**Background**

System integrators equip factories with driverless delivery. They need a low, flat-deck mobile robot that takes their own racks and carries goods between workstations on indoor floors. It also has to raise its load to set it down on stands. Integrators bolt on their own superstructure, so they can't promise a well-centred load. We expect to build 400 a year.

**Goals**

- Carry 300 kg at 1.0 m/s, and lift it 100 mm within 15 s.
- Accept the full load centred up to 250 mm behind the deck's middle, or 100 mm to one side. In the second case the deck stays within 2 degrees of level.
- Climb and hold on 1:12 ramps up to 5 m long, fully laden.
- Run 8 hours on a charge at an average of 120 W.
- Give a standing operator a display between 900 and 1,250 mm above the floor. Its housing must survive a 250 N rearward push.
- Notice obstacles all round, whatever stands on the deck.

**Constraints**

- Deck no higher than 360 mm when lowered.
- At most 620 mm wide, 900 mm long and 1,350 mm high with the load raised. It turns on the spot within a 1,050 mm circle.
- Empty mass at most 85 kg.
- Existing charging docks touch the rear centreline at 93 and 115 mm above the floor.
- Dry indoor use, IP20. No open gap may trap a hand as the load rises.
- Emergency stops to ISO 13850, within reach from every side.
- Parts and labour below €7,000 a unit.

The maker is a mid-sized machinery builder with its own assembly, welding, machining and sheet-metal shops. Its regular suppliers cast, forge, mould, extrude, print, press, spin, coat and build electronics.

**Design reasoning**

**What the loads ask**

1. **Work with 375.5 kg.** My tally of pieces comes to about 75.5 kg empty, and the load cases use that. On a 1:12 ramp the laden robot pulls back with 375.5 × 9.81 × 0.083 = 306 N.

**Grip that grows with the payload**

2. **Two driven wheels near mid-length, four castors.** The axle lies 25 mm behind the middle. The farthest body corner is then 461 mm from the turning centre, which gives a 921 mm circle. Steered wheels would need two more drives.

3. **Rockers instead of plain springs.** Laden, each tyre should carry about 385 N. Springs set for that would push with 770 N, more than the empty robot's 741 N, and would lift it off its castors. So each hub motor sits at the front of a rocker and a rear castor at its tail. The axle is 225 mm ahead of the pivot, and the trailing castor touches the floor 75 + 27 = 102 mm behind it. The tyre takes 102/327 = 31 % of the pivot load. A small spring adds 75 N × 100/327 = 23 N.

4. **Pivots far to the rear.** The body stands on the front castors and the two pivots, 250 mm behind the middle. On the level, a load centred there doesn't tip it. At the rear rack nuts, 302 mm back, 300 kg tips with 2,943 N × 0.052 m = 153 N m. The body holds down with about 304 N × 0.526 m = 160 N m. The rocker swings 4 degrees each way, which is 37 mm at the front castors. The foot of a 1:12 ramp needs 25 mm.

5. **Geared down by nothing.** The bought 140 mm hub motors give 2 × 8.5/0.07 = 243 N rated and 729 N peak. The level needs only the rating, and a ramp draws on the peak. Spring-closed brakes give 2 × 20/0.07 = 571 N against 306 N.

**Lifting 300 kg from a low deck**

6. **One scissor each side, one screw.** Four jack screws would need four nuts, four thrust bearings and a belt to keep them in step. The scissor needs one of each and no belt. Its 430 mm arms fold to a rise of 194 mm, so the deck lies at 326 mm.

7. **Size the screw at the bottom, where the pull is greatest.** With 14 kg of moving deck, the pull is 314 × 9.81 × 384/194 = 6.1 kN. A Tr16 × 3 screw then asks 7.6 N m, and the gear motor gives 11. At 150 rpm the carriage covers its 70 mm in 9.3 s. The screw locks itself, and a motor brake stops it from creeping.

8. **Steel arms, 10 mm thick.** With 300 kg over the rear rack nuts, each inner arm carries 1.9 kN at a lever of 192 mm. That is about 100 MPa beside the crossing bush, and S355 yields at 355.

9. **A 60 mm tube between the outer arms.** It makes both sides rise together. I estimate one degree of deck roll with the load 100 mm aside.

10. **A nut that floats.** That roll also yaws the carriage, which would bend a fixed nut's screw. The nut pushes through two upright rollers between hard plates, so the screw is only pulled and twisted.

11. **A short load path.** The screw's bearing housing bears on a 10 mm wall. Ribs on both sides make that wall a cross member of the welded frame.

**Deck, display and pinch gap**

12. **Aluminium deck on a steel platform.** The 2.5 mm deck saves mass. Its rim runs round a bow and four corners, which a press brake can't fold, so it is drawn in one stroke. Channel ribs carry the load to a 3 mm platform with folded webs. A bought bellows closes the gap below.

13. **The mast stands on the deck.** Fixed to the frame, it would need a slot through deck and bellows. A 250 N push at the top gives 250 × 0.76 = 190 N m. In the 152 × 46 × 1.2 mm box that is about 22 MPa. The screws pass through the deck into a 6 mm steel seat on beams, because the thin deck would bend.

**Seeing round any load**

14. **Two lidars under the deck, at opposite corners.** One on the mast would be blinded by a tall rack. Each sees 270 degrees through a 56 mm slot between body and light rim, less narrow shadows behind the isolator's key and the slot's pillar, which the scanners' new slot must avoid. Depth cameras look ahead from the skirt and down from under the display.

**Covers chosen to spare the €7,000**

15. **Sheet steel, not mouldings.** Moulds for a skirt this large would burden only 400 robots a year. The 1.2 mm covers are laser cut, rolled or folded, then welded. This asks for single curves and constant radii. Only the corner lights are moulded: they are small, and at each end of the robot one mould serves left and right.

**Power, wiring and stopping**

16. **A 38.4 V, 30 Ah battery.** 8 h at 120 W take 960 Wh, which is all that 25 Ah hold. 30 Ah hold 1,152 Wh and leave 17 % for losses and ageing. The case is 140 mm high but only 264 mm long, as the tube between the outer arms swings past its front top edge with 6 mm to spare. It sits between the scissors and lifts out through the platform.

17. **Any stop button drops the drives, not the computers.** Four buttons lie in two chains to a safety relay, which opens the contactor and both drivers' enables. The brakes then close. A knob behind the side door frees them by cable without power. Two knurled screws hold that door and are turned by hand, as four that need a key would keep a trapped person waiting.

18. **Electric cables past the scissor lie in two ducts.** The display's harness hangs in a loop from a fixed stay to the deck. 240 mm of spare cable in the mast lets it be unplugged.

**Making**

- Frame, platform, covers, mast: laser-cut and folded steel, with posts of sawn tube, welded, powder coated. Threads are masked.
- Outer arms: pivots reamed in line after the tube is welded in.
- Rockers: 20 mm aluminium plate, laser cut, with saddle, tail and pivot bore milled in one set-up.
- Carriage and motor bracket: sawn from square bar and milled.
- Pins and rollers: turned C45; press seats and the crossing pins' journals are ground.
- Bought: hub motors, castors, gear motor, screw, bearings, battery, sensors, drivers, relay.

**Assembly and service**

1. Weld and coat the frame; fit front castors, rockers and springs.
2. Run the scissor's rollers into the open tracks; fit bearings, bracket and motor.
3. Fit battery, boards and harness.
4. Lower the finished shell over the frame; add lidars, lights, top plate and bellows.
5. Push the platform onto its rollers, then screw down deck and mast.
6. For service, the mast and then the deck come off for the battery. Fan and speaker come away with the rear hatch.

**Check against the brief**

The drawn model still lacks the platform's stiffening, the ballast and skids, the safety scanners with their controller, the covers and shields underneath, the emergency stops' yellow backgrounds and proper heights, and the block on reversing on ramps; nothing ships until all are in.

- Payload 300 kg: missed at the rear rack nuts, to be tested elsewhere. With the load right over those nuts, I estimate that one point of the platform's web relief reaches yield. The platform needs stiffening there, to be sized with a proper margin.
- Speed: met, as 820 degrees a second on 140 mm wheels give the 1.0 m/s asked, and the motors' 150 W at 8.5 N m would allow 1.2. Lift: met, 100 mm in 9.3 of 15 s.
- Load 250 mm to the rear: met for tipping on the level, missed for tall loads on ramps and under braking. On a 1:12 ramp the front castors lift once the load's centre is 160/(2,943 × 0.083) = 0.65 m above the pivots. At 302 mm only 7 N m remain even on the level. Ballast in the nose and skids under the tail must be sized for this, and tilt tests must set the load's greatest height. The skids must clear the foot of a ramp, yet touch before the rockers reach their stops, and the 2.5 mm base plate needs ribs to carry them.
- Load 100 mm aside: about one degree, to be tested.
- Ramp: to be tested. The brakes give 571 N against 306, but the tyres, with about 700 to 770 N on them, need a friction of 0.40 to 0.44. Climbing exceeds the motors' rating, so they may overheat: their heating over repeated 5 m climbs must be worked out. Laden, it can take ramps only forwards, because in reverse the castor's trail cuts the tyres' share to 18 %. The navigation computer must block reversing there, which isn't in the model yet. The buyer must still be asked whether forwards only will do; if not, the rockers must change.
- Running time: met, 8 h takes 960 of 1,152 Wh. Once losses and ageing take more than the other 17 %, the battery must be replaced.
- Display: met, 975 to 1,169 mm over the whole glass and the lift's travel, within 900 to 1,250.
- 250 N push: missed. The mast's box sees about 22 MPa, but its seat and the head's joints aren't worked out. Empty, the front castors lift at about 160/1.02 = 157 N, and at 250 N the robot itself may skid or tip over. The ballast and skids must keep it standing, even when raised: the push then tips with 250 × 1.19 = 298 N m, while skids at the very tail alone let its weight hold with about 741 × 0.38 = 282.
- All-round sensing: missed. The lidars aren't specified as safety scanners, and from 204 mm up they look over a person lying down. Safety scanners with beams below 200 mm must replace them, in a slot cut lower, with a safety controller that stops the drives and lets them go on once the way is clear; the openings under the slot must move, and cost may grow.
- Deck height: met, 326 of 360 mm. The scanners' slot grows downwards and doesn't raise it.
- Size: met, 568 × 803 mm, 1,208 high when raised, against 620 × 900 and 1,350. Turning circle: met, 921 of 1,050 mm.
- Mass: to be tested. The drawn model has about 75.5 kg by tally. Ballast, scanners, skids, stiffening, shields and all other additions may together add 9.5 kg at most, and it must be weighed with all of them in.
- Dock: met, strips at 93 and 115 mm.
- IP20: missed underneath, where the base plate's 70 mm service windows let in a 12.5 mm probe. They need covers, and the wheel and castor openings need inner shields. Hand gap: to be tested.
- Emergency stops: missed. ISO 13850 wants yellow behind the red heads, but the cups, recess and display housing are white and must be repainted there. It also advises 0.6 to 1.7 m above the floor; the side and rear buttons sit at about 0.16 m, and must move up or be joined by others on the superstructure. The brake release lies behind two hand-turned screws, and the time that it takes to free a trapped person must be measured.
- Cost: not costed. Sheet covers, a single lift drive and shared left and right pieces serve it. The safety scanners and their controller must be priced first.

design.py (build123d, millimetres) builds the pieces and their assembly, and ends with product, the parts list, where each made piece names the folder of its shop programs. Its other words: bodies: what moves as one, the first standing still; joins: how the copies of a body hold; joints: a tree, each at 0 in the pose drawn; stops: copies that meet at the end of a range; loops: pins that close a linkage; couples: gears, screws, belts and cables; rolls: how it runs on the floor; springs: their two ends; cables: drawn only; order: each copy with the way it comes from, and how far; show: about six seconds of the product at work; along: threaded on before the wire is fixed; slings: cloth or cord fast to two bodies; carries: the load of its use; yearly: how many are made in a year; spec: the ratings, loads, sizes and flows of such a product; drives: what moves each axis; tools: tool points with their payload. Part 1 of 5:

FILE: design.py
"""A 300 kg flat-deck delivery robot with two braked hub motors on sprung rockers, four castors and a 100 mm scissor lift.

The front is -y and the robot's left is +x.
"""
import functools
import math

from build123d import *


SIDES = (1, -1)  # left, right
UP, DOWN, FRONT, REAR, LEFT, RIGHT = (0, 0, 1), (0, 0, -1), (0, -1, 0), (0, 1, 0), (1, 0, 0), (-1, 0, 0)
ON_FLOOR = (Align.CENTER, Align.CENTER, Align.MIN)
HANGING = (Align.CENTER, Align.CENTER, Align.MAX)
PITCH = {3: 0.5, 4: 0.7, 5: 0.8, 6: 1, 8: 1.25, 10: 1.5}
CLEAR = {3: 3.4, 4: 4.5, 5: 5.5, 6: 6.6, 8: 9}
BRACKET_THREAD, GUIDE_THREAD, TRACK_THREAD, CAP_THREAD, STRIP_THREAD = (5, 13), (6, 13), (5, 11), (6, 14), (4, 7)  # size and depth
CLINCH_HOLE = {3: 4.2, 4: 5.4, 5: 6.4, 6: 8.7}
SKIN, PLATE, FRAME_T = 1.2, 2, 3  # covers; brackets; frames that are tapped M3
SEAM, WINDOW_T = 0.3, 1.5

# Outline in plan
HALF_W, HALF_L, CORNER_R = 280, 396, 75
BOW_R, BOW_ANGLE = 1170, 10

# Body shell
SKIRT_Z, LEDGE_Z, RIM_Z, TOP_Z = 36, 204, 260, 277
SKIRT_SEAM_Y = 270
WALL_X, WALL_FRONT, WALL_REAR, WALL_R = 222, -322, 344, 20
TAB_YS, REAR_TAB_X, FRONT_TAB_ANGLE, TAB_W, TAB_LEG, TAB_HOLE_IN, TAB_LOCATING_HOLE = (-190, -80, 160), 58, 5, 30, 20, 12, 4.3
CUP_D, CUP_DEEP, CUP_Z, CUP_YS = 60, 26, 160, {1: -238, -1: 222}
WINDOW_W, WINDOW_H, CAMERA_Z = 90, 23, 126
CAMERA_EARS, CAMERA_FRAME_W, CAMERA_FRAME_T = 108, 122, 4
DUCT_Y, DUCT_W, DUCT_D = 128, 22, 10
ISOLATOR_AT, PUCK_AT = (-238, 156), (243, 150)
DOOR_Y, DOOR_Z, DOOR_W, DOOR_H = 158, 140, 165, 100
DOOR_SCREWS = [(s * (DOOR_W / 2 - 5), 0) for s in SIDES]  # turned by hand, to reach the brakes' release fast
FRAME_LAP, TRAY_W, TRAY_H, TRAY_RISE = 4, 120, 80, 6  # behind the door
CHARGE_AT, BOARD_FUSE_AT, MAIN_FUSE_AT, RELEASE_AT = (-40, -24), (-4, -24), (36, -24), (34, 16)  # in the tray
RELEASE_CASE, RELEASE_HOLE, RELEASE_HOLES, RELEASE_OUTLETS, RELEASE_TURN, FERRULE_L = (46, 46, 18), 37, 35, (17, 8), 180, 6  # the brakes' hand release

# Rear panel, as (x, z)
HATCH_AT, HATCH_W, HATCH_H = (123, 157), 131, 69
HATCH_SCREWS = [(u * 60, v * 29.5) for u in (-1, 0, 1) for v in SIDES]
VENT_D, VENT_PITCH, VENT_COLUMNS, VENT_ROWS, VENT_DROP = 3, 4.7, 26, 4, 14
HATCH_WINDOW, AIR_TRAY = (126, 51), (122, 47, 10)  # behind the cover
FAN_AT, SPEAKER_AT, FAN_SIZE, FAN_HOLES, FAN_EAR_T, AIR_HOLE = (-28, 0), (28, 0), 40, 32, 3, 35  # the speaker has the fan's size and holes
RECESS_AT, RECESS_W, RECESS_H, RECESS_DEEP = (-118, 158), 129, 66, 25
RECESS_POWER_U, RECESS_STOP_U = 28, -35
IR_Z, IR_W, IR_H = 177, 60, 40
STRIP_ZS, STRIP_L, STRIP_H, STRIP_OUT, STRIP_EDGE_R, STRIP_SCREW_X = (115, 93), 88, 16, 11, 3, 28
STRIP_MID = sum(STRIP_ZS) / 2
INSULATOR_HOLES = [(s * 47.5, v * 16) for s in SIDES for v in (-1, 0, 1)]
INSULATOR_T, INSULATOR_W, INSULATOR_H = 10, 104, 44
SONAR_Z, SONAR_X, SONAR_D = 65, 15, 23
SONAR_SCREWS = [(u * 32, v * 10) for u in SIDES for v in SIDES]
LAN_AT, LAN_SCREWS = (116, 81), [(-16, -4), (16, -4)]
PORT_AT, PORT_SCREWS = (162, 96), [(-8, 15), (8, 15)]
USB_AT, USB_NOSE, JACK_AT, JACK_NOSE, NOSE_PLAY = (-4.5, -1), (9.4, 4), (5.5, 1), 5, 0.2
DIODE_AT, DIODE_SCREWS = (68, 85), [(0, -13), (0, 13)]

# Lidars
LIDAR_AT = {1: (226, -324, -135), -1: (-226, 344, 45)}  # x, y, turn
LIDAR_FOOT, LIDAR_BODY_H, LIDAR_HEAD_D, LIDAR_HEAD_H, LIDAR_HOLES = 60, 40, 50, 46, 48
LIDAR_FLANGE_T = 10  # under the screws' heads
CRADLE_SCREWS = [(u * 41, v) for u in SIDES for v in (-1, 13)]

# Light rim and top plate
RIM_IN, RIM_FLANGE, RIM_SCREW_IN = 3, 22, 11
RIM_H = TOP_Z - RIM_Z
LENS_W, LENS_WALL, LENS_DRAFT, LENS_BOSS_IN, LENS_NOTCH_IN = 14, 2, 1, 8, 18
LENS = {"front": (90 - BOW_ANGLE, 66), "rear": (90, 62)}  # turn, straight legs
SIDE_RIM_SCREW_YS, FRONT_RIM_SCREW_XS, REAR_RIM_SCREW_X = (-210, 23, 238), (-110, 0, 110), 112
AERIAL_NOTCH, AERIAL_DROP = 80, 10.5
LEAD_HOLE, LEAD_NECK, LEAD_DROP, AERIAL_LEAD_X = 6, 5, 7, -102
TOP_WINDOW_X, TOP_WINDOW_YS = 172, (-320, 332)
BELLOWS_X, BELLOWS_YS, BELLOWS_CORNER = 262, (-360, 378), 38
BELLOWS_PLEAT, BELLOWS_FOLDS = 14, 7

# Deck
DECK_Z, DECK_H, DECK_T, DECK_BEVEL = 326, 20, 2.5, 10
WELL_D, RACK_THREAD = 18, 5
RIB_YS, RIB_W, RIB_HALF, RIB_ROW = (-113, 25, 162, 280), 74, 232, 20
SHORT_RIB_Y, SHORT_RIB_X = -290, 110
FIXTURE_X, REAR_BOLT_X, MID_BOLT_X, FRONT_BOLT_X = 219, 189, 118, 147
DECK_BOLTS = [(s * x, y) for s in SIDES for x, y in ((REAR_BOLT_X, RIB_YS[2] - RIB_ROW), (MID_BOLT_X, RIB_YS[0] + RIB_ROW), (FRONT_BOLT_X, RIB_YS[0] - RIB_ROW), (FRONT_BOLT_X, SHORT_RIB_Y - RIB_ROW))]
FIXTURE_POINTS = [(s * FIXTURE_X, RIB_YS[2] + RIB_ROW) for s in SIDES]
RACK_HOLES = [(s * x, y) for s in SIDES for x, y in ((212, 302), (131, 182), (212, 14), (212, -139), (150, -222), (181, -310), (216, -310))] + [(0, 182), (0, -139)]
HARNESS_HOLE, PLUG_HOLE, PLUG_X = 16, 24, 18

# Mast and head
MAST_Y, MAST_W, MAST_D = -333, 152, 46
FLANGE_W, FLANGE_D, FLANGE_T = 164, 100, 4
PLUGS = [(s * PLUG_X, MAST_Y) for s in SIDES]  # network on the left; supply and stop button on the right
FLANGE_SCREWS = [(x, MAST_Y + v * 38) for x in (-66, -25, 25, 66) for v in SIDES]
SEAT_T, SEAT_HALF, SEAT_YS, BEAM_END_Y = 6, 101, (-378, -283), -160  # the mast's steel seat under the deck
SEAT_TOP = DECK_Z - DECK_T
COLLAR_H, COLLAR_GAP = 41, 0.4
MAST_Z, MAST_FRONT, MAST_REAR = DECK_Z + FLANGE_T, MAST_Y - MAST_D / 2, MAST_Y + MAST_D / 2
CHIN_Y, CHIN_KNEE_Z, CHIN_FOOT_Z, CHIN_WINDOW = -390, 938, 896, (130, 40)
CHIN_FRAME_T, CHIN_SCREW_X = 3, 48
HEAD_W, HEAD_TOP, HEAD_BOTTOM, HEAD_DEEP, HEAD_R, HEAD_TILT = 204, 80, -78, 45, 16, 27
GLASS_W, GLASS_H, GLASS_R, GLASS_AT = 188, 106, 6, (0, -360, 1022)
LCD_W, LCD_H, LCD_T = 165, 98, 6
HEAD_SCREWS = [(s * 91, v) for s in SIDES for v in (-68, 0, 70)] + [(0, 73)]
HEAD_BUTTON_X, HEAD_BUTTON_IN = 41, 23
TABLET_HOLES, TABLET_V, TABLET_STANDOFF = (100, 24), 22, 6
HEAD_PORT_AT = (53, 956)
BUTTON_THREAD, STOP_HEAD_D, GO_HEAD_D, BUTTON_RISE, BUTTON_TRAVEL = 16, 36, 31, 23, 3

# Frame
BASE_Z, BASE_T, BASE_IN = 41, 2.5, 2.5
BASE_UNDER = BASE_Z - BASE_T
MEMBER_X, MEMBER_T, MEMBER_TOP = 150, 3, 145
POST, POST_WALL, POST_CAP_T, POSTS = 20, 1.5, 6, [(s * x, y) for s in SIDES for x, y in ((195, -205), (195, -85), (208, 229))]
STOOL_T, STOOL_W, STOOL_REACH, STOOL_TOE = 4, 104, 72, 44
MEMBER_NOSE, CASTOR_BEAM_HALF, CASTOR_BEAM_H = 38, 245, 36
CROSS_RIB_T, CROSS_RIB_H, OUTER_RIB_X, PIVOT_RIB_H, THRUST_RIB_LOW = 4, 16, 200, 34, 35
BULKHEAD_TOP, BULKHEAD_SIDE, TENON_W, TENON_PLAY = 130, 100, 40, 0.3
SPINE_X, SPINE_TOP, SPINE_EDGE, SPINE_YS = 40, 112, 98, (-90, 215)
SERVICE_W, SERVICE_WINDOWS = 70, ((-28, 68), (62, 76))  # width; y and length
TRUNK_W, TRUNK_H, TRUNK_L, TRUNK_WALL, TRUNK_Y, TRUNK_SLOT, TRUNK_PITCH = 20, 40, 360, 1.2, -44, 8, 15  # wiring ducts on the side members

# Castors: the front pair on the frame, the rear pair on the rockers
CASTORS = [(s * 202, -303) for s in SIDES] + [(s * 150, 325) for s in SIDES]
CASTOR_H, CASTOR_D, CASTOR_W, CASTOR_TRAIL, CASTOR_PLATE_T, CASTOR_OPENING = 100, 75, 32, 27, 3, 70
CASTOR_HOLES = [(u * 26, v * 31) for u in SIDES for v in SIDES]

# Drive wheels
AXLE_Y, WHEEL_D, TYRE_W, HALF_TRACK = 25, 140, 46, 235
AXLE_Z = WHEEL_D / 2
HUB_SHAFT, HUB_FLAT, HUB_RIM_D, HUB_BRAKE_D = 20, 9, 118, 106
BRAKE_LEVER_AT, BRAKE_LEVER_L, BRAKE_LEVER_SWING, BRAKE_CABLE_STOP = (0, 60, 10), 40, 20, 36  # the stop's top, above the lever

# Suspension
# Each arm is a rocker with the hub motor at its front and a rear castor at its tail. The body stands on the front castors and the two pivots,
# which lie far enough back for 300 kg over the rear rack nuts, or 110 kg on the deck's very edge, to leave the front castors on the floor.
# With the castor trailing, the tyre takes 31 % of the load on its pivot; the spring (5 N/mm, 75 N as fitted) adds 23 N.
ARM_X, ARM_T, ARM_REACH, ARM_BOSS_R, ARM_SWING = 170, 20, 225, 11.5, 4
TAIL_H, TAIL_PAST, TAIL_SCREW_Y, CASTOR_SEAT_T, CASTOR_PLATE = 24, 26, 12, 12, (66, 76)
CAP_T, CAP_SCREW_Y, CAP_HALF = 8, 18, 26
STRUT_Z, STRUT_L, STRUT_SEAT, STRUT_SLEEVE, STRUT_EYE_D, STRUT_COLLAR_D, STRUT_GUIDE_D, STRUT_ROD_D = 175, 140, 17, 75, 19.6, 28, 20, 10
SPRING_D, SPRING_WIRE, SPRING_COILS, SPRING_FREE = 27, 3, 12, 121
SPRING_FITTED = STRUT_L - 2 * STRUT_SEAT
TOWER_T, TOWER_LAP, BUFFER_D, BUFFER_H = 8, 20, 15, 13
ARM_FACE, ARM_MID = ARM_X + ARM_T, ARM_X + ARM_T / 2
STRUT_X = (MEMBER_X + ARM_X) / 2
TAIL_Z = CASTOR_H + CASTOR_SEAT_T

# Pivots
PIN_D, PIN_PLAY, PIN_HEAD, PIN_HEAD_D, BUSH_D, BUSH_FLANGE_T, END_PLAY = 12, 0.04, 3, 18, 14, 1, 0.2
FORK_PLAY, BUSH_L, ROLLER_BUSH_L, PRESS = 0.4, 9, 12, 0.04  # each side between welded pieces; with the flange; interference in a reamed hole
CROSS_PIN_D, CROSS_HEAD_D, CROSS_BUSH_D, CROSS_BUSH_L, CROSS_FLANGE_T = 20, 26, 23, 11.5, 1.5
CENTRE_DEEP = 2.2
STRUT_PIN_D, STRUT_THREAD, STRUT_THREAD_L, PIVOT_SHOULDER, PIVOT_THREAD, PIVOT_THREAD_L = 10, 8, 13.25, 16, 10, 16.4  # ISO 7379
CLIP_GROOVE, CLIP_T, CIRCLIP_GROOVE, CIRCLIP_T = 9, 1.1, 19, 1.2  # DIN 6799 9; DIN 471 20
LUG_T, TAPPED_LUG_T, LUG_RISE, LUG_FOOT = 4, 8, 34, 40
PIVOT_Z = BASE_Z + LUG_RISE
PIVOT_Y = AXLE_Y + ARM_REACH

# Scissor lift
# At the bottom, 300 kg pulls 6.1 kN on the screw and asks 7.6 N m of the gear motor; the deck rises at 15 mm/s there and 8 at the top.
# A tube welded between the outer links keeps both sides in step: 300 kg set 100 mm to one side rolls the deck about a degree, and yaws the carriage 0.8.
STROKE, LINK_L, LINK_T, LINK_WAIST, LINK_END, LINK_SLOT = 100, 430, 10, 50, 30, (45, 150, 14)  # the slot's centres from the middle, and its width
TUBE_AT, TUBE_D, TUBE_WALL, TUBE_LAND, TUBE_DRAIN = 135, 60, 2, 5, 40
FIXED_Y, INNER_X = 195, 101
OUTER_X = INNER_X + LINK_T + 2 * CROSS_FLANGE_T + FORK_PLAY
PLATFORM_T, PLATFORM_WEB, PLATFORM_IN, PLATFORM_OUT, PLATFORM_YS = 3, 26, 88, 158, (-322, 330)
WEB_YS, WEB_RELIEF = (-283, 314), 4  # the platform's webs run on under the whole foot of the rear deck rib
PLATFORM_TOP = DECK_Z - DECK_H
UPPER_Z = PLATFORM_TOP - PLATFORM_T - LUG_RISE
RISE = UPPER_Z - PIVOT_Z
SPAN = math.sqrt(LINK_L**2 - RISE**2)
LINK_ANGLE = math.degrees(math.asin(RISE / LINK_L))
TRAVEL = SPAN - math.sqrt(LINK_L**2 - (RISE + STROKE) ** 2)
ROLL_Y = FIXED_Y - SPAN
CROSS_Y, CROSS_Z = FIXED_Y - SPAN / 2, PIVOT_Z + RISE / 2
CARRIAGE, CARRIAGE_PIN_IN, CARRIAGE_BORE, CARRIAGE_POCKET = 40, 24, 20, (30, 18)
CARRIAGE_HALF = INNER_X - END_PLAY
NUT_D, NUT_FLANGE_D, NUT_FLANGE_T, NUT_HOLE, NUT_SCREW_X, NUT_THREAD = 26, 50, 10, 6.6, 19, 5  # the nut finds its height on the screw at the top of the stroke, and is then tightened
# The nut floats: it pushes through two upright rollers between hard plates, on which the carriage yaws 1.2 degrees and shifts 2 mm either way,
# and the carriage pitches on its own pins. Two shoulder screws in slots take the nut's torque, so the lead screw is only pulled and twisted.
# The deck's weight keeps the plates on the rollers; the screws' heads keep them captive, with the 1 mm of end play that the yaw needs.
NUT_PLATE_T, NUT_PLATE_H, NUT_OPENING, NUT_FLOAT, NUT_ROLLER_D, NUT_ROLLER_L, CAGE_T, CAGE_PLAY = 4, 60, 27.5, 2, 7, 10, 6, 0.4
GUIDE_X, GUIDE_D, GUIDE_SHOULDER, GUIDE_THREAD_L, GUIDE_PLAY = 35, 8, 16, 11, 0.3  # ISO 7379
NUT_ROLLER_Z = (NUT_OPENING + NUT_ROLLER_L) / 2
CARRIAGE_FRONT = ROLL_Y - CARRIAGE / 2
NUT_Y = CARRIAGE_FRONT - 2 * NUT_PLATE_T - NUT_ROLLER_D
CAGE_Y = (CARRIAGE_FRONT + NUT_Y) / 2
THRUST_Y, THRUST_T, THRUST_TOP = -80, 10, 130
HOUSING_D, HOUSING_L, HOUSING_SPIGOT_D, HOUSING_SPIGOT_L, HOUSING_PCD, HOUSING_WEB, PILOT_PLAY = 56, 22, 34, 15, 44, 14, 0.04
# Both hard stops lie on the screw's axis: the nut meets a washer on the screw's tip, and the carriage the housing's nose.
OVERRUN = 3  # of the carriage, past the lower limit switch
SCREW_D, SCREW_LEAD, END_THREAD, END_WASHER = 16, 3, (8, 18), (8.4, 24, 2)  # Tr16 x 3
SCREW_TIP_Y, SCREW_SHOULDER = NUT_Y - NUT_FLANGE_T - OVERRUN, THRUST_Y - HOUSING_SPIGOT_L
CARRIAGE_RANGE = [-OVERRUN, SCREW_SHOULDER - CARRIAGE / 2 - ROLL_Y]
LIFT_RANGE = [math.sqrt(LINK_L**2 - (SPAN - run) ** 2) - RISE for run in CARRIAGE_RANGE]
LINK_RANGE = [math.degrees(math.asin((RISE + lift) / LINK_L)) - LINK_ANGLE for lift in LIFT_RANGE]
ROLLER_D, ROLLER_W, ROLLER_PLAY, ROLLER_FLANGE_D, ROLLER_FLANGE_T = 30, 13, 0.2, 36, 2.5
LOWER_ROLLER_X = INNER_X + LINK_T + 2 * BUSH_FLANGE_T + END_PLAY
UPPER_ROLLER_X = OUTER_X + LINK_T + BUSH_FLANGE_T + END_PLAY
TRACK_T, TRACK_L, TRACK_H, TRACK_SCREW, TRACK_SPARE = 10, 136, 67, 45, 2  # the slot runs on past the upper hard stop
KEEPER_SHORT, TRACK_LEAD_IN, TRACK_ENTRY = 20, 2, 30  # the slot is open in front; set back by the last of these, the keeper passes behind its roller
TRACK_Y = ROLL_Y + sum(CARRIAGE_RANGE) / 2
THRUST_BORE, THRUST_OD, THRUST_H, THRUST_BALL, THRUST_BALLS = 12, 26, 9, 4.76, 11  # 51101
RADIAL_SEAT_D = 27.99  # K7 for a 6001
COUPLING_Y, COUPLING_D, COUPLING_L = -43, 40, 50
MOTOR_Y, MOTOR_PILOT, MOTOR_HOLES, MOTOR_D, GEARBOX_L, MOTOR_L = 18, 50, 54, 62, 62, 102
BRACKET, BRACKET_L, BRACKET_SEAT = 65, MOTOR_Y - THRUST_Y, 30
BRACKET_WINDOW, BRACKET_WINDOW_Z = (42, 50, 10), COUPLING_Y + COUPLING_L / 2 - THRUST_Y
BRAKE_D, BRAKE_L = 46, 30  # with the encoder under its cover
SCREW_KEY, MOTOR_KEY, KEY_L = (3, 3.2), (4, 3.5), 14  # DIN 6885: width, and from the axis to the keyseat's floor
LIMIT_XS, LIMIT_GAP, LIMIT_NOSE, LIMIT_L, LIMIT_HOLE = (84, 70), 6, 10, 35, 12.2  # lower and upper; the gap is the switching distance, set by the two nuts

# Battery and electronics
BATTERY_W, BATTERY_L, BATTERY_H, PAD_T, PAD_FREE = 155, 264, 140, 2, 3  # the torsion tube swings past the front top edge with 6 mm to spare
BATTERY_REAR, BATTERY_SOCKET_Z = 201, 90  # the sockets' height is from the battery's underside
BATTERY_Y = BATTERY_REAR - BATTERY_L / 2
BATTERY_TOP = SPINE_TOP + PAD_T + BATTERY_H
STRAP_YS, STRAP_W, STRAP_T, STRAP_SCREW_X = [sum(SPINE_YS) / 2 - s * 75 for s in SIDES], 25, 1.5, 89
STACK_Y, BOARD_W, BOARD_D, BOARD_T, STANDOFFS = 283, 130, 100, 1.6, (35, 30, 25)
BOARD_HOLES = [(u * 60, v * 45) for u in SIDES for v in SIDES]
POWER_BOARD_Z = BASE_Z + STANDOFFS[0]
MOTION_BOARD_Z = POWER_BOARD_Z + BOARD_T + STANDOFFS[1]
SHELF_Z = MOTION_BOARD_Z + BOARD_T + STANDOFFS[2]
BOARD_R, BOARD_HOLE_D = 3, 3.2
# The keyed sockets, on the three edges that a hand reaches: the way that each faces, and its place along that edge
POWER_SOCKETS = {"battery": (REAR, -44), "rear stop": (REAR, -26), "button": (REAR, -12), "link": (REAR, 10), "charge": (REAR, 32),
                 "release": (LEFT, -29), "left stop": (LEFT, -17), "safety": (LEFT, 2), "front lidar": (LEFT, 20), "computer": (LEFT, 29),
                 "head": (RIGHT, -23), "coil": (RIGHT, -5), "bus": (RIGHT, 8), "right stop": (RIGHT, 21), "rear lidar": (RIGHT, 34)}
MOTION_SOCKETS = {"sonar": (REAR, -36), "dock": (REAR, -20), "usb": (REAR, -8), "link": (REAR, 12), "fan": (REAR, 42),
                  "front left light": (LEFT, -20), "lift": (LEFT, 5), "rear left light": (LEFT, 21),
                  "front right light": (RIGHT, -29), "servo": (RIGHT, -14), "battery": (RIGHT, 2), "rear right light": (RIGHT, 27)}
COMPUTER, COMPUTER_HOLES = (110, 90, 42), [(u * 40, v * 28) for u in SIDES for v in SIDES]
SERVO_AT, SERVO_SIZE, SERVO_HOLES = (0, -305), (150, 97, 31), [(u * 70, v * 30) for u in SIDES for v in SIDES]
STAY_AT, STAY_TOP, STAY_W, STAY_BACK, STAY_FOOT = (-80, -293), 210, 30, 22, 24
STAY_HOLES = [(-STAY_BACK - 17, v * 8) for v in SIDES]
LIFT_DRIVER_AT, CONTACTOR_AT, RELAY_AT, UNIT_HOLES, UNIT_FOOT_T = (232, 147), (-232, 147), (104, -315), [(0, -40), (0, 40)], 3
CONTACTOR_H, STUD_Y, STUD_D, STUD_L, TAP_LUG_T, TAP_FUSE = 52, 10, 6, 10, 1, (12, 14, 26, 14)  # the fuse case: from the stud, width, length, height


# ---------------------------------------------------------------- drawing aids

def sin(degrees):
    return math.sin(math.radians(degrees))


def cos(degrees):
    return math.cos(math.radians(degrees))


def tan(degrees):
    return math.tan(math.radians(degrees))


def at(point, z_dir=UP, x_dir=None):
    """A place whose z axis points along z_dir."""
    return Location(Plane(point, x_dir or (REAR if abs(z_dir[0]) > 0.9 else LEFT), z_dir))


def path(points, closed=False):
    """Edges through points (u, v) or (u, v, corner radius)."""
    spots, ends, edges = [Vector(p[0], p[1]) for p in points], [], []
    for k, (p, here) in enumerate(zip(points, spots)):
        if len(p) < 3 or not p[2]:
            ends.append((here, here))
            continue
        back, on = (spots[k - 1] - here).normalized(), (spots[(k + 1) % len(spots)] - here).normalized()
        half = back.get_angle(on) / 2
        ends.append((here + back * (p[2] / tan(half)), here + on * (p[2] / tan(half))))
        edges.append(Edge.make_three_point_arc(ends[-1][0], here + (back + on).normalized() * (p[2] / sin(half) - p[2]), ends[-1][1]))
    pairs = zip(ends, ends[1:] + ends[:1] * closed)
    return edges + [Edge.make_line(a[1], b[0]) for a, b in pairs if (a[1] - b[0]).length > 1e-6]


def face_of(edges):
    face = Face(Wire.combine(edges)[0])
    return face if face.normal_at().Z > 0 else -face


def outline(points):
    """A face within a closed run of corners."""
    return face_of(path(points, closed=True))


def shifted(points, by, closed=False):
    """The run of corners that lies `by` to the left of the given one."""
    spots, out = [Vector(p[0], p[1]) for p in points], []
    for k, (p, here) in enumerate(zip(points, spots)):
        before = (here - spots[k - 1]).normalized() if k or closed else None
        after = (spots[(k + 1) % len(spots)] - here).normalized() if k < len(spots) - 1 or closed else before
        before = before or after
        moved = here + Vector(-before.Y - after.Y, before.X + after.X) * (by / (1 + before.dot(after)))
        out.append((moved.X, moved.Y, p[2] - math.copysign(1, before.cross(after).Z) * by) if len(p) > 2 else (moved.X, moved.Y))
    return out


def strip(points, t):
    """The section of a bent sheet: one face follows points, and the metal lies to their left."""
    inner = shifted(points, t)
    return face_of(path(points) + path(inner) + [Edge.make_line(points[k][:2], inner[k][:2]) for k in (0, -1)])


def turned(profile):
    """The half section of a round piece, from (radius, z) corners."""
    return Plane.XZ * outline(profile)


def holes(plane, places, d, reach=12):
    with Locations(plane), Locations(*places):
        Cylinder(d / 2, 2 * reach, mode=Mode.SUBTRACT)


def window(plane, place, w, h, r=1, reach=4):
    u, v = place
    corners = [(u - w / 2, v - h / 2, r), (u + w / 2, v - h / 2, r), (u + w / 2, v + h / 2, r), (u - w / 2, v + h / 2, r)]
    extrude(plane * outline(corners), amount=reach, both=True, mode=Mode.SUBTRACT)


def blind_hole(place, d, deep, drill_d, drill_deep):
    """A tapped or reamed hole along -z of place, with the drilled hole and its point under it."""
    tip = drill_deep + drill_d / 2 / tan(59)
    section = turned([(0, 0), (d / 2, 0), (d / 2, -deep), (drill_d / 2, -deep), (drill_d / 2, -drill_deep), (0, -tip)])
    revolve(place * section, Axis(place.position, Plane(place).z_dir), mode=Mode.SUBTRACT)


def tapped_hole(place, d, deep):
    blind_hole(place, d, deep, round(d - PITCH[d], 1), deep + 3 * PITCH[d])


def around(centre, offsets):
    return [(centre[0] + u, centre[1] + v) for u, v in offsets]


def square(pitch):
    return [(u * pitch / 2, v * pitch / 2) for u in SIDES for v in SIDES]


def in_plan(place, points):
    return [tuple((place * Pos(u, v)).position)[:2] for u, v in points]


BOW_APEX = -HALF_L - BOW_R * (1 / cos(BOW_ANGLE) - 1)
BOW_CORNER = BOW_APEX + HALF_W * tan(BOW_ANGLE)
BOW = [(-HALF_W, BOW_CORNER, CORNER_R), (0, BOW_APEX, BOW_R), (HALF_W, BOW_CORNER, CORNER_R)]
STERN = [(HALF_W, HALF_L, CORNER_R), (-HALF_W, HALF_L, CORNER_R)]
CORNER_X, CORNER_FRONT, CORNER_REAR = HALF_W - CORNER_R, BOW_CORNER + CORNER_R * tan(45 - BOW_ANGLE / 2), HALF_L - CORNER_R


def plan(inset=0):
    return outline(shifted(BOW + STERN, inset, closed=True))


def bow_y(x, inset):
    return BOW_R - HALF_L - math.sqrt((BOW_R - inset) ** 2 - x**2)


REAR_PANEL = Plane((0, HALF_L - SKIN, 0), LEFT, FRONT)  # inner face of the skirt, as (x, z)
LEFT_PANEL = Plane((HALF_W - SKIN, 0, 0), FRONT, RIGHT)  # as (-y, z)
HEAD = Plane(GLASS_AT, LEFT, (0, -cos(HEAD_TILT), sin(HEAD_TILT)))
CHIN_SLOPE = Vector(0, CHIN_Y - MAST_FRONT, CHIN_KNEE_Z - CHIN_FOOT_Z).normalized()
CHIN = Plane((0, (CHIN_Y + MAST_FRONT) / 2, (CHIN_KNEE_Z + CHIN_FOOT_Z) / 2), LEFT, (0, -CHIN_SLOPE.Z, CHIN_SLOPE.Y))
LIDARS = [Location((x, y, LEDGE_Z), (0, 0, turn)) for x, y, turn in LIDAR_AT.values()]  # each looks along its +y
LENS_PLACES = {"front": [Location((s * CORNER_X, CORNER_FRONT, TOP_Z), (0, 0, -90 + s * (45 + BOW_ANGLE / 2))) for s in SIDES],
               "rear": [Location((s * CORNER_X, CORNER_REAR, TOP_Z), (0, 0, 90 - s * 45)) for s in SIDES]}
LENS_R = CORNER_R - RIM_IN
SIDE_RIM_YS = (CORNER_FRONT + LENS["front"][1] + SEAM, CORNER_REAR - LENS["rear"][1] - SEAM)
FRONT_RIM_X = CORNER_X + LENS_R * sin(BOW_ANGLE) - LENS["front"][1] * cos(BOW_ANGLE) - 1
FRONT_RIM_ANGLE = math.degrees(math.asin(FRONT_RIM_X / (BOW_R - RIM_IN)))
REAR_RIM_X = CORNER_X - LENS["rear"][1] - SEAM
RIM_SCREWS = ([(s * (HALF_W - RIM_SCREW_IN), y) for s in SIDES for y in SIDE_RIM_SCREW_YS] + [(x, bow_y(x, RIM_SCREW_IN)) for x in FRONT_RIM_SCREW_XS]
              + [(s * REAR_RIM_SCREW_X, HALF_L - RIM_SCREW_IN) for s in SIDES])
LIGHT_LEAD_YS = (SIDE_RIM_YS[0] - LENS_NOTCH_IN, SIDE_RIM_YS[1] + LENS_NOTCH_IN)
TABS = ([Location((s * (HALF_W - SKIN), y, BASE_Z), (0, 0, 90 - 90 * s)) for s in SIDES for y in TAB_YS] + [Location((s * REAR_TAB_X, HALF_L - SKIN, BASE_Z), (0, 0, 90)) for s in SIDES]
        + [Location((0, BOW_R - HALF_L, BASE_Z), (0, 0, s * FRONT_TAB_ANGLE - 90)) * Pos(math.sqrt((BOW_R - SKIN) ** 2 - (TAB_W / 2) ** 2), 0) for s in SIDES])
TAB_SCREWS = [p for place in TABS for p in in_plan(place, [(-TAB_HOLE_IN, 0)])]
LOWER_TRACK_SCREWS, UPPER_TRACK_SCREWS = [[(s * (x + ROLLER_W - TRACK_T / 2), TRACK_Y + v * TRACK_SCREW) for s in SIDES for v in SIDES] for x in (LOWER_ROLLER_X, UPPER_ROLLER_X)]
BUFFER_Y = PIVOT_Y - (PIVOT_Z - ARM_BOSS_R / cos(ARM_SWING) - BASE_Z - BUFFER_H) / tan(ARM_SWING) + BUFFER_D / 2
LIMIT_FACES = [at((LIMIT_XS[0], CARRIAGE_FRONT - LIMIT_GAP, PIVOT_Z), REAR), at((LIMIT_XS[1], CARRIAGE_FRONT + CARRIAGE + TRAVEL + LIMIT_GAP, PIVOT_Z), FRONT)]
LIMIT_BRACKET_AT, LIMIT_HOLES = (LIMIT_XS[0], CARRIAGE_FRONT - LIMIT_GAP - LIMIT_NOSE), [(-7, -14), (7, -14)]
LIMIT_SCREWS = around(LIMIT_BRACKET_AT, LIMIT_HOLES)
BUFFERS = [(s * ARM_MID, BUFFER_Y) for s in SIDES]
STRAP_SCREWS = [(s * STRAP_SCREW_X, y) for s in SIDES for y in STRAP_YS]
UNIT_SCREWS = around(SERVO_AT, SERVO_HOLES) + [p for unit in (LIFT_DRIVER_AT, CONTACTOR_AT, RELAY_AT) for p in around(unit, UNIT_HOLES)]
BASE_NUTS = UNIT_SCREWS + around(STAY_AT, STAY_HOLES) + BUFFERS


def strut_line(angle):
    """Forward and up from the fixed eye to the other, with the wheel raised by turning its arm so many degrees."""
    horn = STRUT_Z - PIVOT_Z
    return Vector(STRUT_L - ARM_REACH * (1 - cos(angle)) - horn * sin(angle), ARM_REACH * sin(angle) - horn * (1 - cos(angle)))


STRUT_ENDS = [strut_line(-ARM_SWING), strut_line(ARM_SWING)]
STRUT_DROOP, STRUT_BUMP = [abs(end.length - STRUT_L) for end in STRUT_ENDS]
STRUT_SWING = [math.degrees(math.atan2(end.Y, end.X)) for end in STRUT_ENDS]


def lens_point(end, leg_sign, from_end, inset):
    """A point on a straight leg of a corner light, in the light's own plan."""
    turn, leg = LENS[end]
    r, a = LENS_R - inset, turn / 2
    return (r * cos(a) - (leg - from_end) * sin(a), leg_sign * (r * sin(a) + (leg - from_end) * cos(a)))


def lens_bosses(end):
    return [lens_point(end, s, LENS_BOSS_IN, LENS_W - 4.5) for s in SIDES]


LENS_SCREWS = [p for end in LENS for place in LENS_PLACES[end] for p in in_plan(place, lens_bosses(end))]


# ---------------------------------------------------------------- frame

def make_base_plate():
    (front_x, front_y), (rear_x, _) = CASTORS[0], CASTORS[2]
    far_x, far_y, behind = 2 * HALF_W, 2 * HALF_L, PIVOT_Y + CROSS_RIB_T + 1
    front = [(front_x - CASTOR_OPENING, front_y + CASTOR_OPENING, 40), (far_x, front_y + CASTOR_OPENING), (far_x, -far_y), (front_x - CASTOR_OPENING, -far_y)]
    rear = [(rear_x - CASTOR_OPENING, behind, 40), (far_x, behind), (far_x, far_y), (rear_x - CASTOR_OPENING, far_y)]
    with BuildPart() as base:
        extrude(plan(BASE_IN), amount=-BASE_T)
        for s in SIDES:
            for corners in (front, rear):  # the castors swing through open corners
                extrude(outline([(s * p[0], *p[1:]) for p in corners]), amount=-BASE_T, mode=Mode.SUBTRACT)
            window(Plane.XY, (s * HALF_TRACK, AXLE_Y), TYRE_W + 14, WHEEL_D + 6, 6)
            window(Plane.XY, (s * ARM_FACE, AXLE_Y), 2 * ARM_T + 12, HUB_BRAKE_D + 8, 6)  # with its cap off, the hub motor drops out here
            with Locations((s * 78, 60)), GridLocations(0, 16, 1, 6):  # cooling air comes in here
                Box(44, 6, 3 * BASE_T, mode=Mode.SUBTRACT)
        for y, length in SERVICE_WINDOWS:  # tools reach the coupling and the lift motor's screws from below
            window(Plane.XY, (0, y), SERVICE_W, length, 6)
        with Locations((0, THRUST_Y - THRUST_T / 2)):
            Box(TENON_W + TENON_PLAY, THRUST_T + TENON_PLAY, 3 * BASE_T, mode=Mode.SUBTRACT)
        holes(Plane.XY, LIMIT_SCREWS, CLEAR[4])
        holes(Plane.XY, LOWER_TRACK_SCREWS + TAB_SCREWS[:6] + TAB_SCREWS[7::2], CLEAR[5])  # the welded shell's M4 screws need the float
        holes(Plane.XY, [TAB_SCREWS[6]], TAB_LOCATING_HOLE)  # a close hole behind and a slot in front set the shell, and with it the lidars
        with BuildSketch(), Locations(TAB_SCREWS[8]):
            SlotCenterToCenter(3, TAB_LOCATING_HOLE, rotation=90)
        extrude(amount=-BASE_T, mode=Mode.SUBTRACT)
        holes(Plane.XY, BASE_NUTS, CLINCH_HOLE[4])
        holes(Plane.XY, around((0, STACK_Y), BOARD_HOLES), CLEAR[3])
    return base.part


def make_castor_stool():
    """The raised plate of a front castor; the origin is on the swivel axis, at the floor."""
    top, leg = CASTOR_H + STOOL_T, STOOL_REACH + STOOL_T
    with BuildPart() as stool:
        extrude(Plane.YZ * strip([(leg, BASE_Z), (leg, top, 2 * STOOL_T), (-STOOL_TOE, top)], STOOL_T), amount=STOOL_W / 2, both=True)
        fillet(stool.edges().filter_by(Axis.Z).group_by(Axis.Y)[0], 10)
        holes(Plane.XY.offset(top), CASTOR_HOLES, CLINCH_HOLE[6])
    return stool.part


def make_castor_beam():
    """Ties the front stools together, whose castors stand outside the side members."""
    half = [(CASTOR_BEAM_HALF, 0), (CASTOR_BEAM_HALF, 10, 3), (MEMBER_X + 10, CASTOR_BEAM_H, 20)]
    with BuildPart() as beam:
        extrude(outline(half + [(-p[0], *p[1:]) for p in reversed(half)]), amount=STOOL_T)
    return beam.part


def frame_rib(length):
    """Ribs at the lugs' feet lead their load into the spine and the side member."""
    with BuildPart() as rib:
        Box(length, CROSS_RIB_H, CROSS_RIB_T, align=(Align.CENTER, Align.MIN, Align.CENTER))
    return rib.part


CROSS_RIB_XS, OUTER_RIB_XS = (SPINE_X + PLATE, MEMBER_X), (MEMBER_X + MEMBER_T, OUTER_RIB_X)


def make_cross_rib():
    return frame_rib(CROSS_RIB_XS[1] - CROSS_RIB_XS[0])


def make_outer_rib():
    return frame_rib(OUTER_RIB_XS[1] - OUTER_RIB_XS[0])


LUG_RIB_Y = SPINE_YS[1] + CROSS_RIB_T  # the rear face of the bulkhead and the outer ribs


def make_spine_tail():
    return frame_rib(PIVOT_Y - LUG_RIB_Y)


def make_pivot_rib():
    """Under a rocker's pivot; it bears on the side member's end, and the spine's tail holds its inner end. The lift motor goes in between the two."""
    with BuildPart() as rib:
        extrude(outline([(SPINE_X, 0), (OUTER_RIB_X, 0), (OUTER_RIB_X, CROSS_RIB_H), (MEMBER_X + 14, CROSS_RIB_H), (MEMBER_X + 6, PIVOT_RIB_H, 4), (MEMBER_X - 10, PIVOT_RIB_H, 20), (SPINE_X, CROSS_RIB_H)]), amount=CROSS_RIB_T)
    return rib.part


def make_thrust_rib():
    """With the thrust wall, the two make a cross member between the side members; it dips under the inner link, and the left one holds the upper limit switch."""
    root, top, dip = SPINE_X + PLATE, SPINE_TOP - PLATE - BASE_Z, INNER_X - 3
    with BuildPart() as rib:
        extrude(outline([(root, 0), (MEMBER_X, 0), (MEMBER_X, THRUST_RIB_LOW), (dip, THRUST_RIB_LOW, 10), (dip - 16, top), (root + 3, top), (root, top - 3)]), amount=CROSS_RIB_T)
        holes(Plane.XY, [(LIMIT_XS[1], LUG_RISE)], LIMIT_HOLE)
    return rib.part


def make_rear_bulkhead():
    """Carries the scissor's and the spines' load across the frame, over the lift motor's tunnel."""
    arch_x, arch_z = SERVICE_W / 2, SPINE_TOP - PLATE
    half = [(arch_x, arch_z, 3), (arch_x, BASE_Z), (MEMBER_X, BASE_Z), (MEMBER_X, BULKHEAD_SIDE), (INNER_X + LINK_T, BULKHEAD_SIDE, 20), (SPINE_X + 10, BULKHEAD_TOP, 20)]
    with BuildPart() as bulkhead:
        extrude(outline(half + [(-p[0], *p[1:]) for p in reversed(half)]), amount=CROSS_RIB_T)
        for s in SIDES:  # the scissor's pins go in through these
            window(Plane.XY, (s * 80, PIVOT_Z), 50, 32, 8, 2 * CROSS_RIB_T)
    return bulkhead.part


def make_side_member():
    front, seat = CASTORS[0][1], CASTOR_H + STOOL_T
    foot = front + STOOL_REACH + STOOL_T
    with BuildPart() as member:
        extrude(outline([(foot, BASE_Z), (PIVOT_Y, BASE_Z), (PIVOT_Y, BASE_Z + PIVOT_RIB_H + 6, 10), (FIXED_Y, MEMBER_TOP, 10),
                         (foot, MEMBER_TOP, 40), (front - MEMBER_NOSE, seat + 24, 4), (front - MEMBER_NOSE, seat), (foot, seat, 2)]), amount=MEMBER_T)
        for y, w in ((-140, 80), (AXLE_Y, 130), (135, 56)):
            window(Plane.XY, (y, 79), w, 62, 20)
    return member.part


POST_H = TOP_Z - BASE_Z - POST_CAP_T


def make_post():
    with BuildPart() as post:
        with BuildSketch():
            RectangleRounded(POST, POST, 2 * POST_WALL)
            RectangleRounded(POST - 2 * POST_WALL, POST - 2 * POST_WALL, POST_WALL, mode=Mode.SUBTRACT)
        extrude(amount=POST_H)
    return post.part


def make_post_cap():
    with BuildPart() as cap:
        with BuildSketch():
            RectangleRounded(POST, POST, 2 * POST_WALL)
            Circle(6 / 2, mode=Mode.SUBTRACT)
        extrude(amount=POST_CAP_T)
    return cap.part


def make_spine():
    """One wall of the lift motor's tunnel; the battery stands on its flange."""
    length = SPINE_YS[1] - SPINE_YS[0]
    with BuildPart() as spine:
        extrude(Plane.XZ * strip([(SPINE_EDGE, SPINE_TOP), (SPINE_X, SPINE_TOP, 2 * PLATE), (SPINE_X, BASE_Z)], PLATE), amount=length / 2, both=True)
        holes(Plane.XY.offset(SPINE_TOP), [(STRAP_SCREW_X, y - sum(SPINE_YS) / 2) for y in STRAP_YS], CLINCH_HOLE[4])
        window(Plane.YZ.offset(SPINE_X), (0, PIVOT_Z), 70, 30, 12)
    return spine.part


HOUSING_HOLES, BRACKET_HOLES = square(HOUSING_PCD * cos(45)), square(MOTOR_HOLES)


def make_thrust_wall():
    """Its tenon is welded from below; the whole lift drive hangs on this one plate."""
    half = [(TENON_W / 2, -LUG_RISE - BASE_T), (TENON_W / 2, -LUG_RISE), (SPINE_X, -LUG_RISE), (SPINE_X, THRUST_TOP - PIVOT_Z, 8)]
    with BuildPart() as wall:
        extrude(outline(half + [(-p[0], *p[1:]) for p in reversed(half)]), amount=THRUST_T)
        holes(Plane.XY, [(0, 0)], HOUSING_SPIGOT_D + 0.4)
        holes(Plane.XY, HOUSING_HOLES, 5)
        holes(Plane.XY, BRACKET_HOLES, CLEAR[5])
    return wall.part


def lug(t, hole):
    with BuildPart() as part:
        extrude(outline([(-LUG_FOOT / 2, -LUG_RISE), (LUG_FOOT / 2, -LUG_RISE), (12, 13, 11), (-12, 13, 11)]), amount=t)
        holes(Plane.XY, [(0, 0)], hole)
    return part.part


def make_lug():
    return lug(LUG_T, PIN_D + 0.2)


def make_tapped_lug():
    return lug(TAPPED_LUG_T, PIVOT_THREAD)

def make_arm_lug():
    """Its foot stands between the outer rib and the pivot rib."""
    toe, step = LUG_RIB_Y - PIVOT_Y, CROSS_RIB_H + 1 - LUG_RISE
    with BuildPart() as part:
        extrude(outline([(toe, -LUG_RISE), (0, -LUG_RISE), (0, step), (12, -8, 8), (12, 13, 11), (-12, 13, 11), (toe, step - 1)]), amount=LUG_T)
        holes(Plane.XY, [(0, 0)], PIN_D + 0.2)
    return part.part


def make_spring_tower():
    foot = MEMBER_TOP - TOWER_LAP - STRUT_Z
    with BuildPart() as tower:
        extrude(outline([(-12, 12, 11), (-12, foot, 3), (24, foot, 3), (12, 12, 11)]), amount=TOWER_T)
        holes(Plane.XY, [(0, 0)], STRUT_THREAD)
    return tower.part


# ---------------------------------------------------------------- suspension

ARM_SOLE = PIVOT_Z - ARM_BOSS_R - AXLE_Z
ARM_PIVOT, ARM_HORN = (ARM_REACH, PIVOT_Z - AXLE_Z), (0, STRUT_Z - AXLE_Z)
ARM_WEB = 26  # its top, above the axle
TAIL_AT, TAIL_SOLE = CASTORS[2][1] - AXLE_Y, TAIL_Z - AXLE_Z
TAIL_KNEE, SADDLE_R = TAIL_AT - CASTOR_PLATE[1] / 2 - 9, HUB_SHAFT / 2 + 0.02


def arm_outline(allowance=0):
    """The rocker about the wheel's axle, with the saddle for the motor's shaft, the horn for the spring and the tail for the castor."""
    end, top, horn = TAIL_AT + TAIL_PAST, TAIL_SOLE + TAIL_H, ARM_HORN[1] + 12
    saddle, sole, heel = SADDLE_R - allowance, TAIL_SOLE - allowance, ARM_REACH + 6
    bend = heel + (TAIL_KNEE - heel) * (sole - ARM_SOLE) / (TAIL_SOLE - ARM_SOLE)
    return outline([(-CAP_HALF, ARM_SOLE, 2), (-saddle, ARM_SOLE), (-saddle, saddle, saddle), (saddle, saddle, saddle), (saddle, ARM_SOLE),
                    (heel, ARM_SOLE, ARM_BOSS_R), (bend, sole, 12), (end, sole, 2), (end, top, 4), (TAIL_KNEE - 8, top, 30), (ARM_REACH - 15, ARM_WEB, 60),
                    (12, ARM_WEB, 14), (12, horn, 11), (-12, horn, 11), (-CAP_HALF, 24, 40)])


def arm_blank(allowance):
    with BuildPart() as arm:
        extrude(arm_outline(allowance), amount=ARM_T)
    return arm.part


def make_suspension_arm():
    with BuildPart() as arm:
        add(arm_blank(0))
        holes(Plane.XY, [ARM_PIVOT], BUSH_D, ARM_T)
        holes(Plane.XY, [ARM_HORN], STRUT_THREAD, ARM_T)
        for s in SIDES:
            tapped_hole(at((s * CAP_SCREW_Y, ARM_SOLE, ARM_T / 2), FRONT), *CAP_THREAD)
        holes(Plane.XZ.offset(-TAIL_SOLE), [(TAIL_AT + s * TAIL_SCREW_Y, ARM_T / 2) for s in SIDES], CLEAR[8], TAIL_H + 1)
    return arm.part


TAIL_HOLES = [(ARM_MID - CASTORS[2][0], s * TAIL_SCREW_Y) for s in SIDES]


def make_castor_seat():
    """Between a rear castor and its rocker's tail; the origin is on the swivel axis."""
    inner, outer, half = -CASTOR_PLATE[0] / 2, ARM_FACE - CASTORS[2][0], CASTOR_PLATE[1] / 2
    with BuildPart() as seat:
        extrude(outline([(inner, -half, 6), (outer, -half, 6), (outer, half, 6), (inner, half, 6)]), amount=CASTOR_SEAT_T)
        holes(Plane.XY, CASTOR_HOLES, 6, 2 * CASTOR_SEAT_T)
        holes(Plane.XY, TAIL_HOLES, 8, 2 * CASTOR_SEAT_T)
    return seat.part


def make_axle_cap():
    with BuildPart() as cap:
        with BuildSketch():
            RectangleRounded(ARM_T, 2 * CAP_HALF + 2, 3)
        extrude(amount=CAP_T)
        holes(Plane.XY, [(0, s * CAP_SCREW_Y) for s in SIDES], CLEAR[6])
    return cap.part


def strut_eye():
    eye, collar = STRUT_EYE_D / 2, STRUT_COLLAR_D / 2
    return [(0, -10), (eye - 1, -10), (eye, -9), (eye, STRUT_SEAT - 3), (collar, STRUT_SEAT - 3), (collar, STRUT_SEAT), (STRUT_GUIDE_D / 2, STRUT_SEAT)]


def make_strut_rod():
    shoulder, rod, tip = STRUT_L - STRUT_SLEEVE - STRUT_BUMP, (STRUT_ROD_D - 0.1) / 2, 96  # the shoulder is the bump stop
    with BuildPart() as part:
        revolve(turned(strut_eye() + [(STRUT_GUIDE_D / 2, shoulder - 1), (STRUT_GUIDE_D / 2 - 1, shoulder), (rod, shoulder), (rod, tip - 1), (rod - 1, tip), (CENTRE_DEEP * tan(30), tip), (0, tip - CENTRE_DEEP)]), Axis.Z)
        holes(Plane.YZ, [(0, 0)], STRUT_PIN_D)
    return part.part


SLEEVE_BORE_DEEP = 43


def make_strut_sleeve():
    with BuildPart() as sleeve:
        revolve(turned(strut_eye() + [(STRUT_GUIDE_D / 2, STRUT_SLEEVE - 1), (STRUT_GUIDE_D / 2 - 1, STRUT_SLEEVE), (0, STRUT_SLEEVE)]), Axis.Z)
        blind_hole(Pos(0, 0, STRUT_SLEEVE), STRUT_ROD_D, SLEEVE_BORE_DEEP, STRUT_ROD_D - 0.2, SLEEVE_BORE_DEEP + 2)
        holes(Plane.YZ, [(0, 0)], STRUT_PIN_D)
    return sleeve.part


def make_suspension_spring():
    with BuildPart() as spring:
        Cylinder(SPRING_D / 2, SPRING_FITTED, align=ON_FLOOR)
        Hole(SPRING_D / 2 - SPRING_WIRE)
    return spring.part


# ---------------------------------------------------------------- pins

PIN_R, GROOVE_W, PIN_TIP = (PIN_D - PIN_PLAY) / 2, 1.3, 3
LUG_GRIP = 2 * LUG_T + LINK_T + BUSH_FLANGE_T + 3 * FORK_PLAY
CROSS_GRIP = OUTER_X + LINK_T - INNER_X + FORK_PLAY
ARM_GRIP = 2 * LUG_T + ARM_T + 2 * BUSH_FLANGE_T + 3 * FORK_PLAY


def clip_end(z, r=PIN_R, groove=CLIP_GROOVE):
    """The end of a pin, with the groove for its clip at z."""
    tip = z + GROOVE_W + PIN_TIP
    return [(r, z), (groove / 2, z), (groove / 2, z + GROOVE_W), (r, z + GROOVE_W), (r, tip - 0.8), (r - 0.8, tip), (0, tip)]


def headed_pin(shaft, head=PIN_HEAD_D):
    with BuildPart() as pin:
        revolve(turned([(0, -PIN_HEAD), (head / 2 - 0.5, -PIN_HEAD), (head / 2, 0.5 - PIN_HEAD), (head / 2, 0), (shaft[0][0], 0)] + shaft), Axis.Z)
    return pin.part


def make_arm_pin():
    return headed_pin(clip_end(ARM_GRIP))


def make_lug_pin():
    return headed_pin(clip_end(LUG_GRIP))


def cross_pin(allowance):
    return headed_pin(clip_end(CROSS_GRIP, (CROSS_PIN_D - PIN_PLAY) / 2 + allowance, CIRCLIP_GROOVE), CROSS_HEAD_D)  # ground for its bushes


def make_cross_pin():
    return cross_pin(0)


def roller_pin(allowance):
    seat = (PIN_D + PRESS) / 2 + allowance  # ground, and pressed into the outer link
    return headed_pin([(seat, LINK_T - 1), (PIN_R, LINK_T)] + clip_end(UPPER_ROLLER_X + ROLLER_W + END_PLAY - OUTER_X))


def make_roller_pin():
    return roller_pin(0)


def carriage_pin(allowance):
    seat = (PIN_D + PRESS) / 2 + allowance  # ground, and pressed into the carriage
    with BuildPart() as pin:
        revolve(turned([(0, -CARRIAGE_PIN_IN), (seat - 0.8, -CARRIAGE_PIN_IN), (seat, 0.8 - CARRIAGE_PIN_IN), (seat, 0), (PIN_R, 0)] + clip_end(LOWER_ROLLER_X + ROLLER_W + END_PLAY - CARRIAGE_HALF)), Axis.Z)
    return pin.part


def make_carriage_pin():
    return carriage_pin(0)


def ring(bore, d, length, edge=0.5):
    with BuildPart() as part:
        Cylinder(d / 2, length, align=ON_FLOOR)
        Hole(bore / 2)
        if edge:
            chamfer(part.edges().filter_by(GeomType.CIRCLE), edge)
    return part.part


def make_roller():
    """The flanges run inside the tracks, and guide the scissor sideways."""
    bore, tread, flange = BUSH_D / 2, ROLLER_D / 2, ROLLER_FLANGE_D / 2
    with BuildPart() as roller:
        revolve(turned([(bore, 0.5), (bore + 0.5, 0), (flange - 0.5, 0), (flange, 0.5), (flange, ROLLER_FLANGE_T - 0.5), (flange - 0.5, ROLLER_FLANGE_T), (tread, ROLLER_FLANGE_T),
                        (tread, ROLLER_W - 0.5), (tread - 0.5, ROLLER_W), (bore + 0.5, ROLLER_W), (bore, ROLLER_W - 0.5)]), Axis.Z)
    return roller.part


# ---------------------------------------------------------------- lift

def link_outline():
    tip, nose = LINK_L / 2 + LINK_END / 2, LINK_END / 2
    return outline([(-tip, -nose, nose - 1), (0, -LINK_WAIST / 2, 300), (tip, -nose, nose - 1), (tip, nose, nose - 1), (0, LINK_WAIST / 2, 300), (-tip, nose, nose - 1)])


def make_inner_link():
    near, far, width = LINK_SLOT
    with BuildPart() as link:
        extrude(link_outline(), amount=LINK_T)
        with BuildSketch(), GridLocations(near + far, 0, 2, 1):
            SlotCenterToCenter(far - near, width)
        extrude(amount=LINK_T, mode=Mode.SUBTRACT)
        holes(Plane.XY, [(s * LINK_L / 2, 0) for s in SIDES], BUSH_D)
        holes(Plane.XY, [(0, 0)], CROSS_BUSH_D)
    return link.part


def make_outer_link():
    """Its roller is at -x; the three pivots are reamed in line after the tube is welded in."""
    with BuildPart() as link:
        extrude(link_outline(), amount=LINK_T)
        with Locations((-TUBE_AT, 0)):
            Cylinder(TUBE_D / 2 + TUBE_LAND, LINK_T, align=ON_FLOOR)
        fillet(link.edges().filter_by(Axis.Z).filter_by_position(Axis.X, -TUBE_AT - TUBE_D / 2 - TUBE_LAND + 1, -TUBE_AT + TUBE_D / 2 + TUBE_LAND - 1), 20)
        for x, d in ((-LINK_L / 2, PIN_D), (-TUBE_AT, TUBE_DRAIN), (0, CROSS_BUSH_D), (LINK_L / 2, BUSH_D)):
            holes(Plane.XY, [(x, 0)], d)
    return link.part


def make_torsion_tube():
    with BuildPart() as tube:
        Cylinder(TUBE_D / 2, 2 * OUTER_X)
        Hole(TUBE_D / 2 - TUBE_WALL)
    return tube.part


def make_carriage():
    """The lead screw runs along its z."""
    with BuildPart() as carriage:
        Box(2 * CARRIAGE_HALF, CARRIAGE, CARRIAGE)
        with Locations((0, 0, CARRIAGE / 2)):
            CounterBoreHole(CARRIAGE_BORE / 2, CARRIAGE_POCKET[0] / 2, CARRIAGE_POCKET[1])
        for s in SIDES:
            tapped_hole(Pos(s * GUIDE_X, 0, CARRIAGE / 2), *GUIDE_THREAD)
            blind_hole(at((s * CARRIAGE_HALF, 0, 0), (s, 0, 0)), PIN_D, CARRIAGE_PIN_IN, PIN_D - 0.2, CARRIAGE_PIN_IN + 0.1)
    return carriage.part


def floating_plate(t, opening):
    """Open so wide round the nut's body, with a slot for each shoulder screw."""
    tip, top = GUIDE_X + 12, NUT_PLATE_H / 2
    half = [(14, -top, 8), (tip, -9, 8), (tip, 9, 8), (14, top, 8)]
    with BuildPart() as plate:
        with BuildSketch():
            add(outline(half + [(-x, y, r) for x, y, r in reversed(half)]))
            SlotOverall(opening, NUT_OPENING, mode=Mode.SUBTRACT)
            with GridLocations(2 * GUIDE_X, 0, 2, 1):
                SlotCenterToCenter(2 * NUT_FLOAT, GUIDE_D + GUIDE_PLAY, mode=Mode.SUBTRACT)
        extrude(amount=t)
    return plate.part


def make_nut_plate():
    with BuildPart() as plate:
        add(floating_plate(NUT_PLATE_T, NUT_OPENING + 0.5))
        holes(Plane.XY, [(s * NUT_SCREW_X, 0) for s in SIDES], NUT_THREAD)
    return plate.part


def make_carriage_plate():
    return floating_plate(NUT_PLATE_T, NUT_OPENING + 2 * NUT_FLOAT)


def make_roller_cage():
    """Keeps both rollers upright and in line, and clears the tips of the nut's screws; the nut's body shuts the rollers in."""
    with BuildPart() as cage:
        add(floating_plate(CAGE_T, 2 * (NUT_SCREW_X + NUT_FLOAT) + NUT_THREAD))
        Box(NUT_ROLLER_D + CAGE_PLAY, 2 * NUT_ROLLER_Z + NUT_ROLLER_L, 3 * CAGE_T, mode=Mode.SUBTRACT)
    return cage.part


TRACK_SLOT_V, TRACK_SLOT_W, TRACK_SLOT_END = ROLLER_PLAY / 2, ROLLER_D + ROLLER_PLAY, (CARRIAGE_RANGE[1] - CARRIAGE_RANGE[0] + ROLLER_D) / 2 + TRACK_SPARE
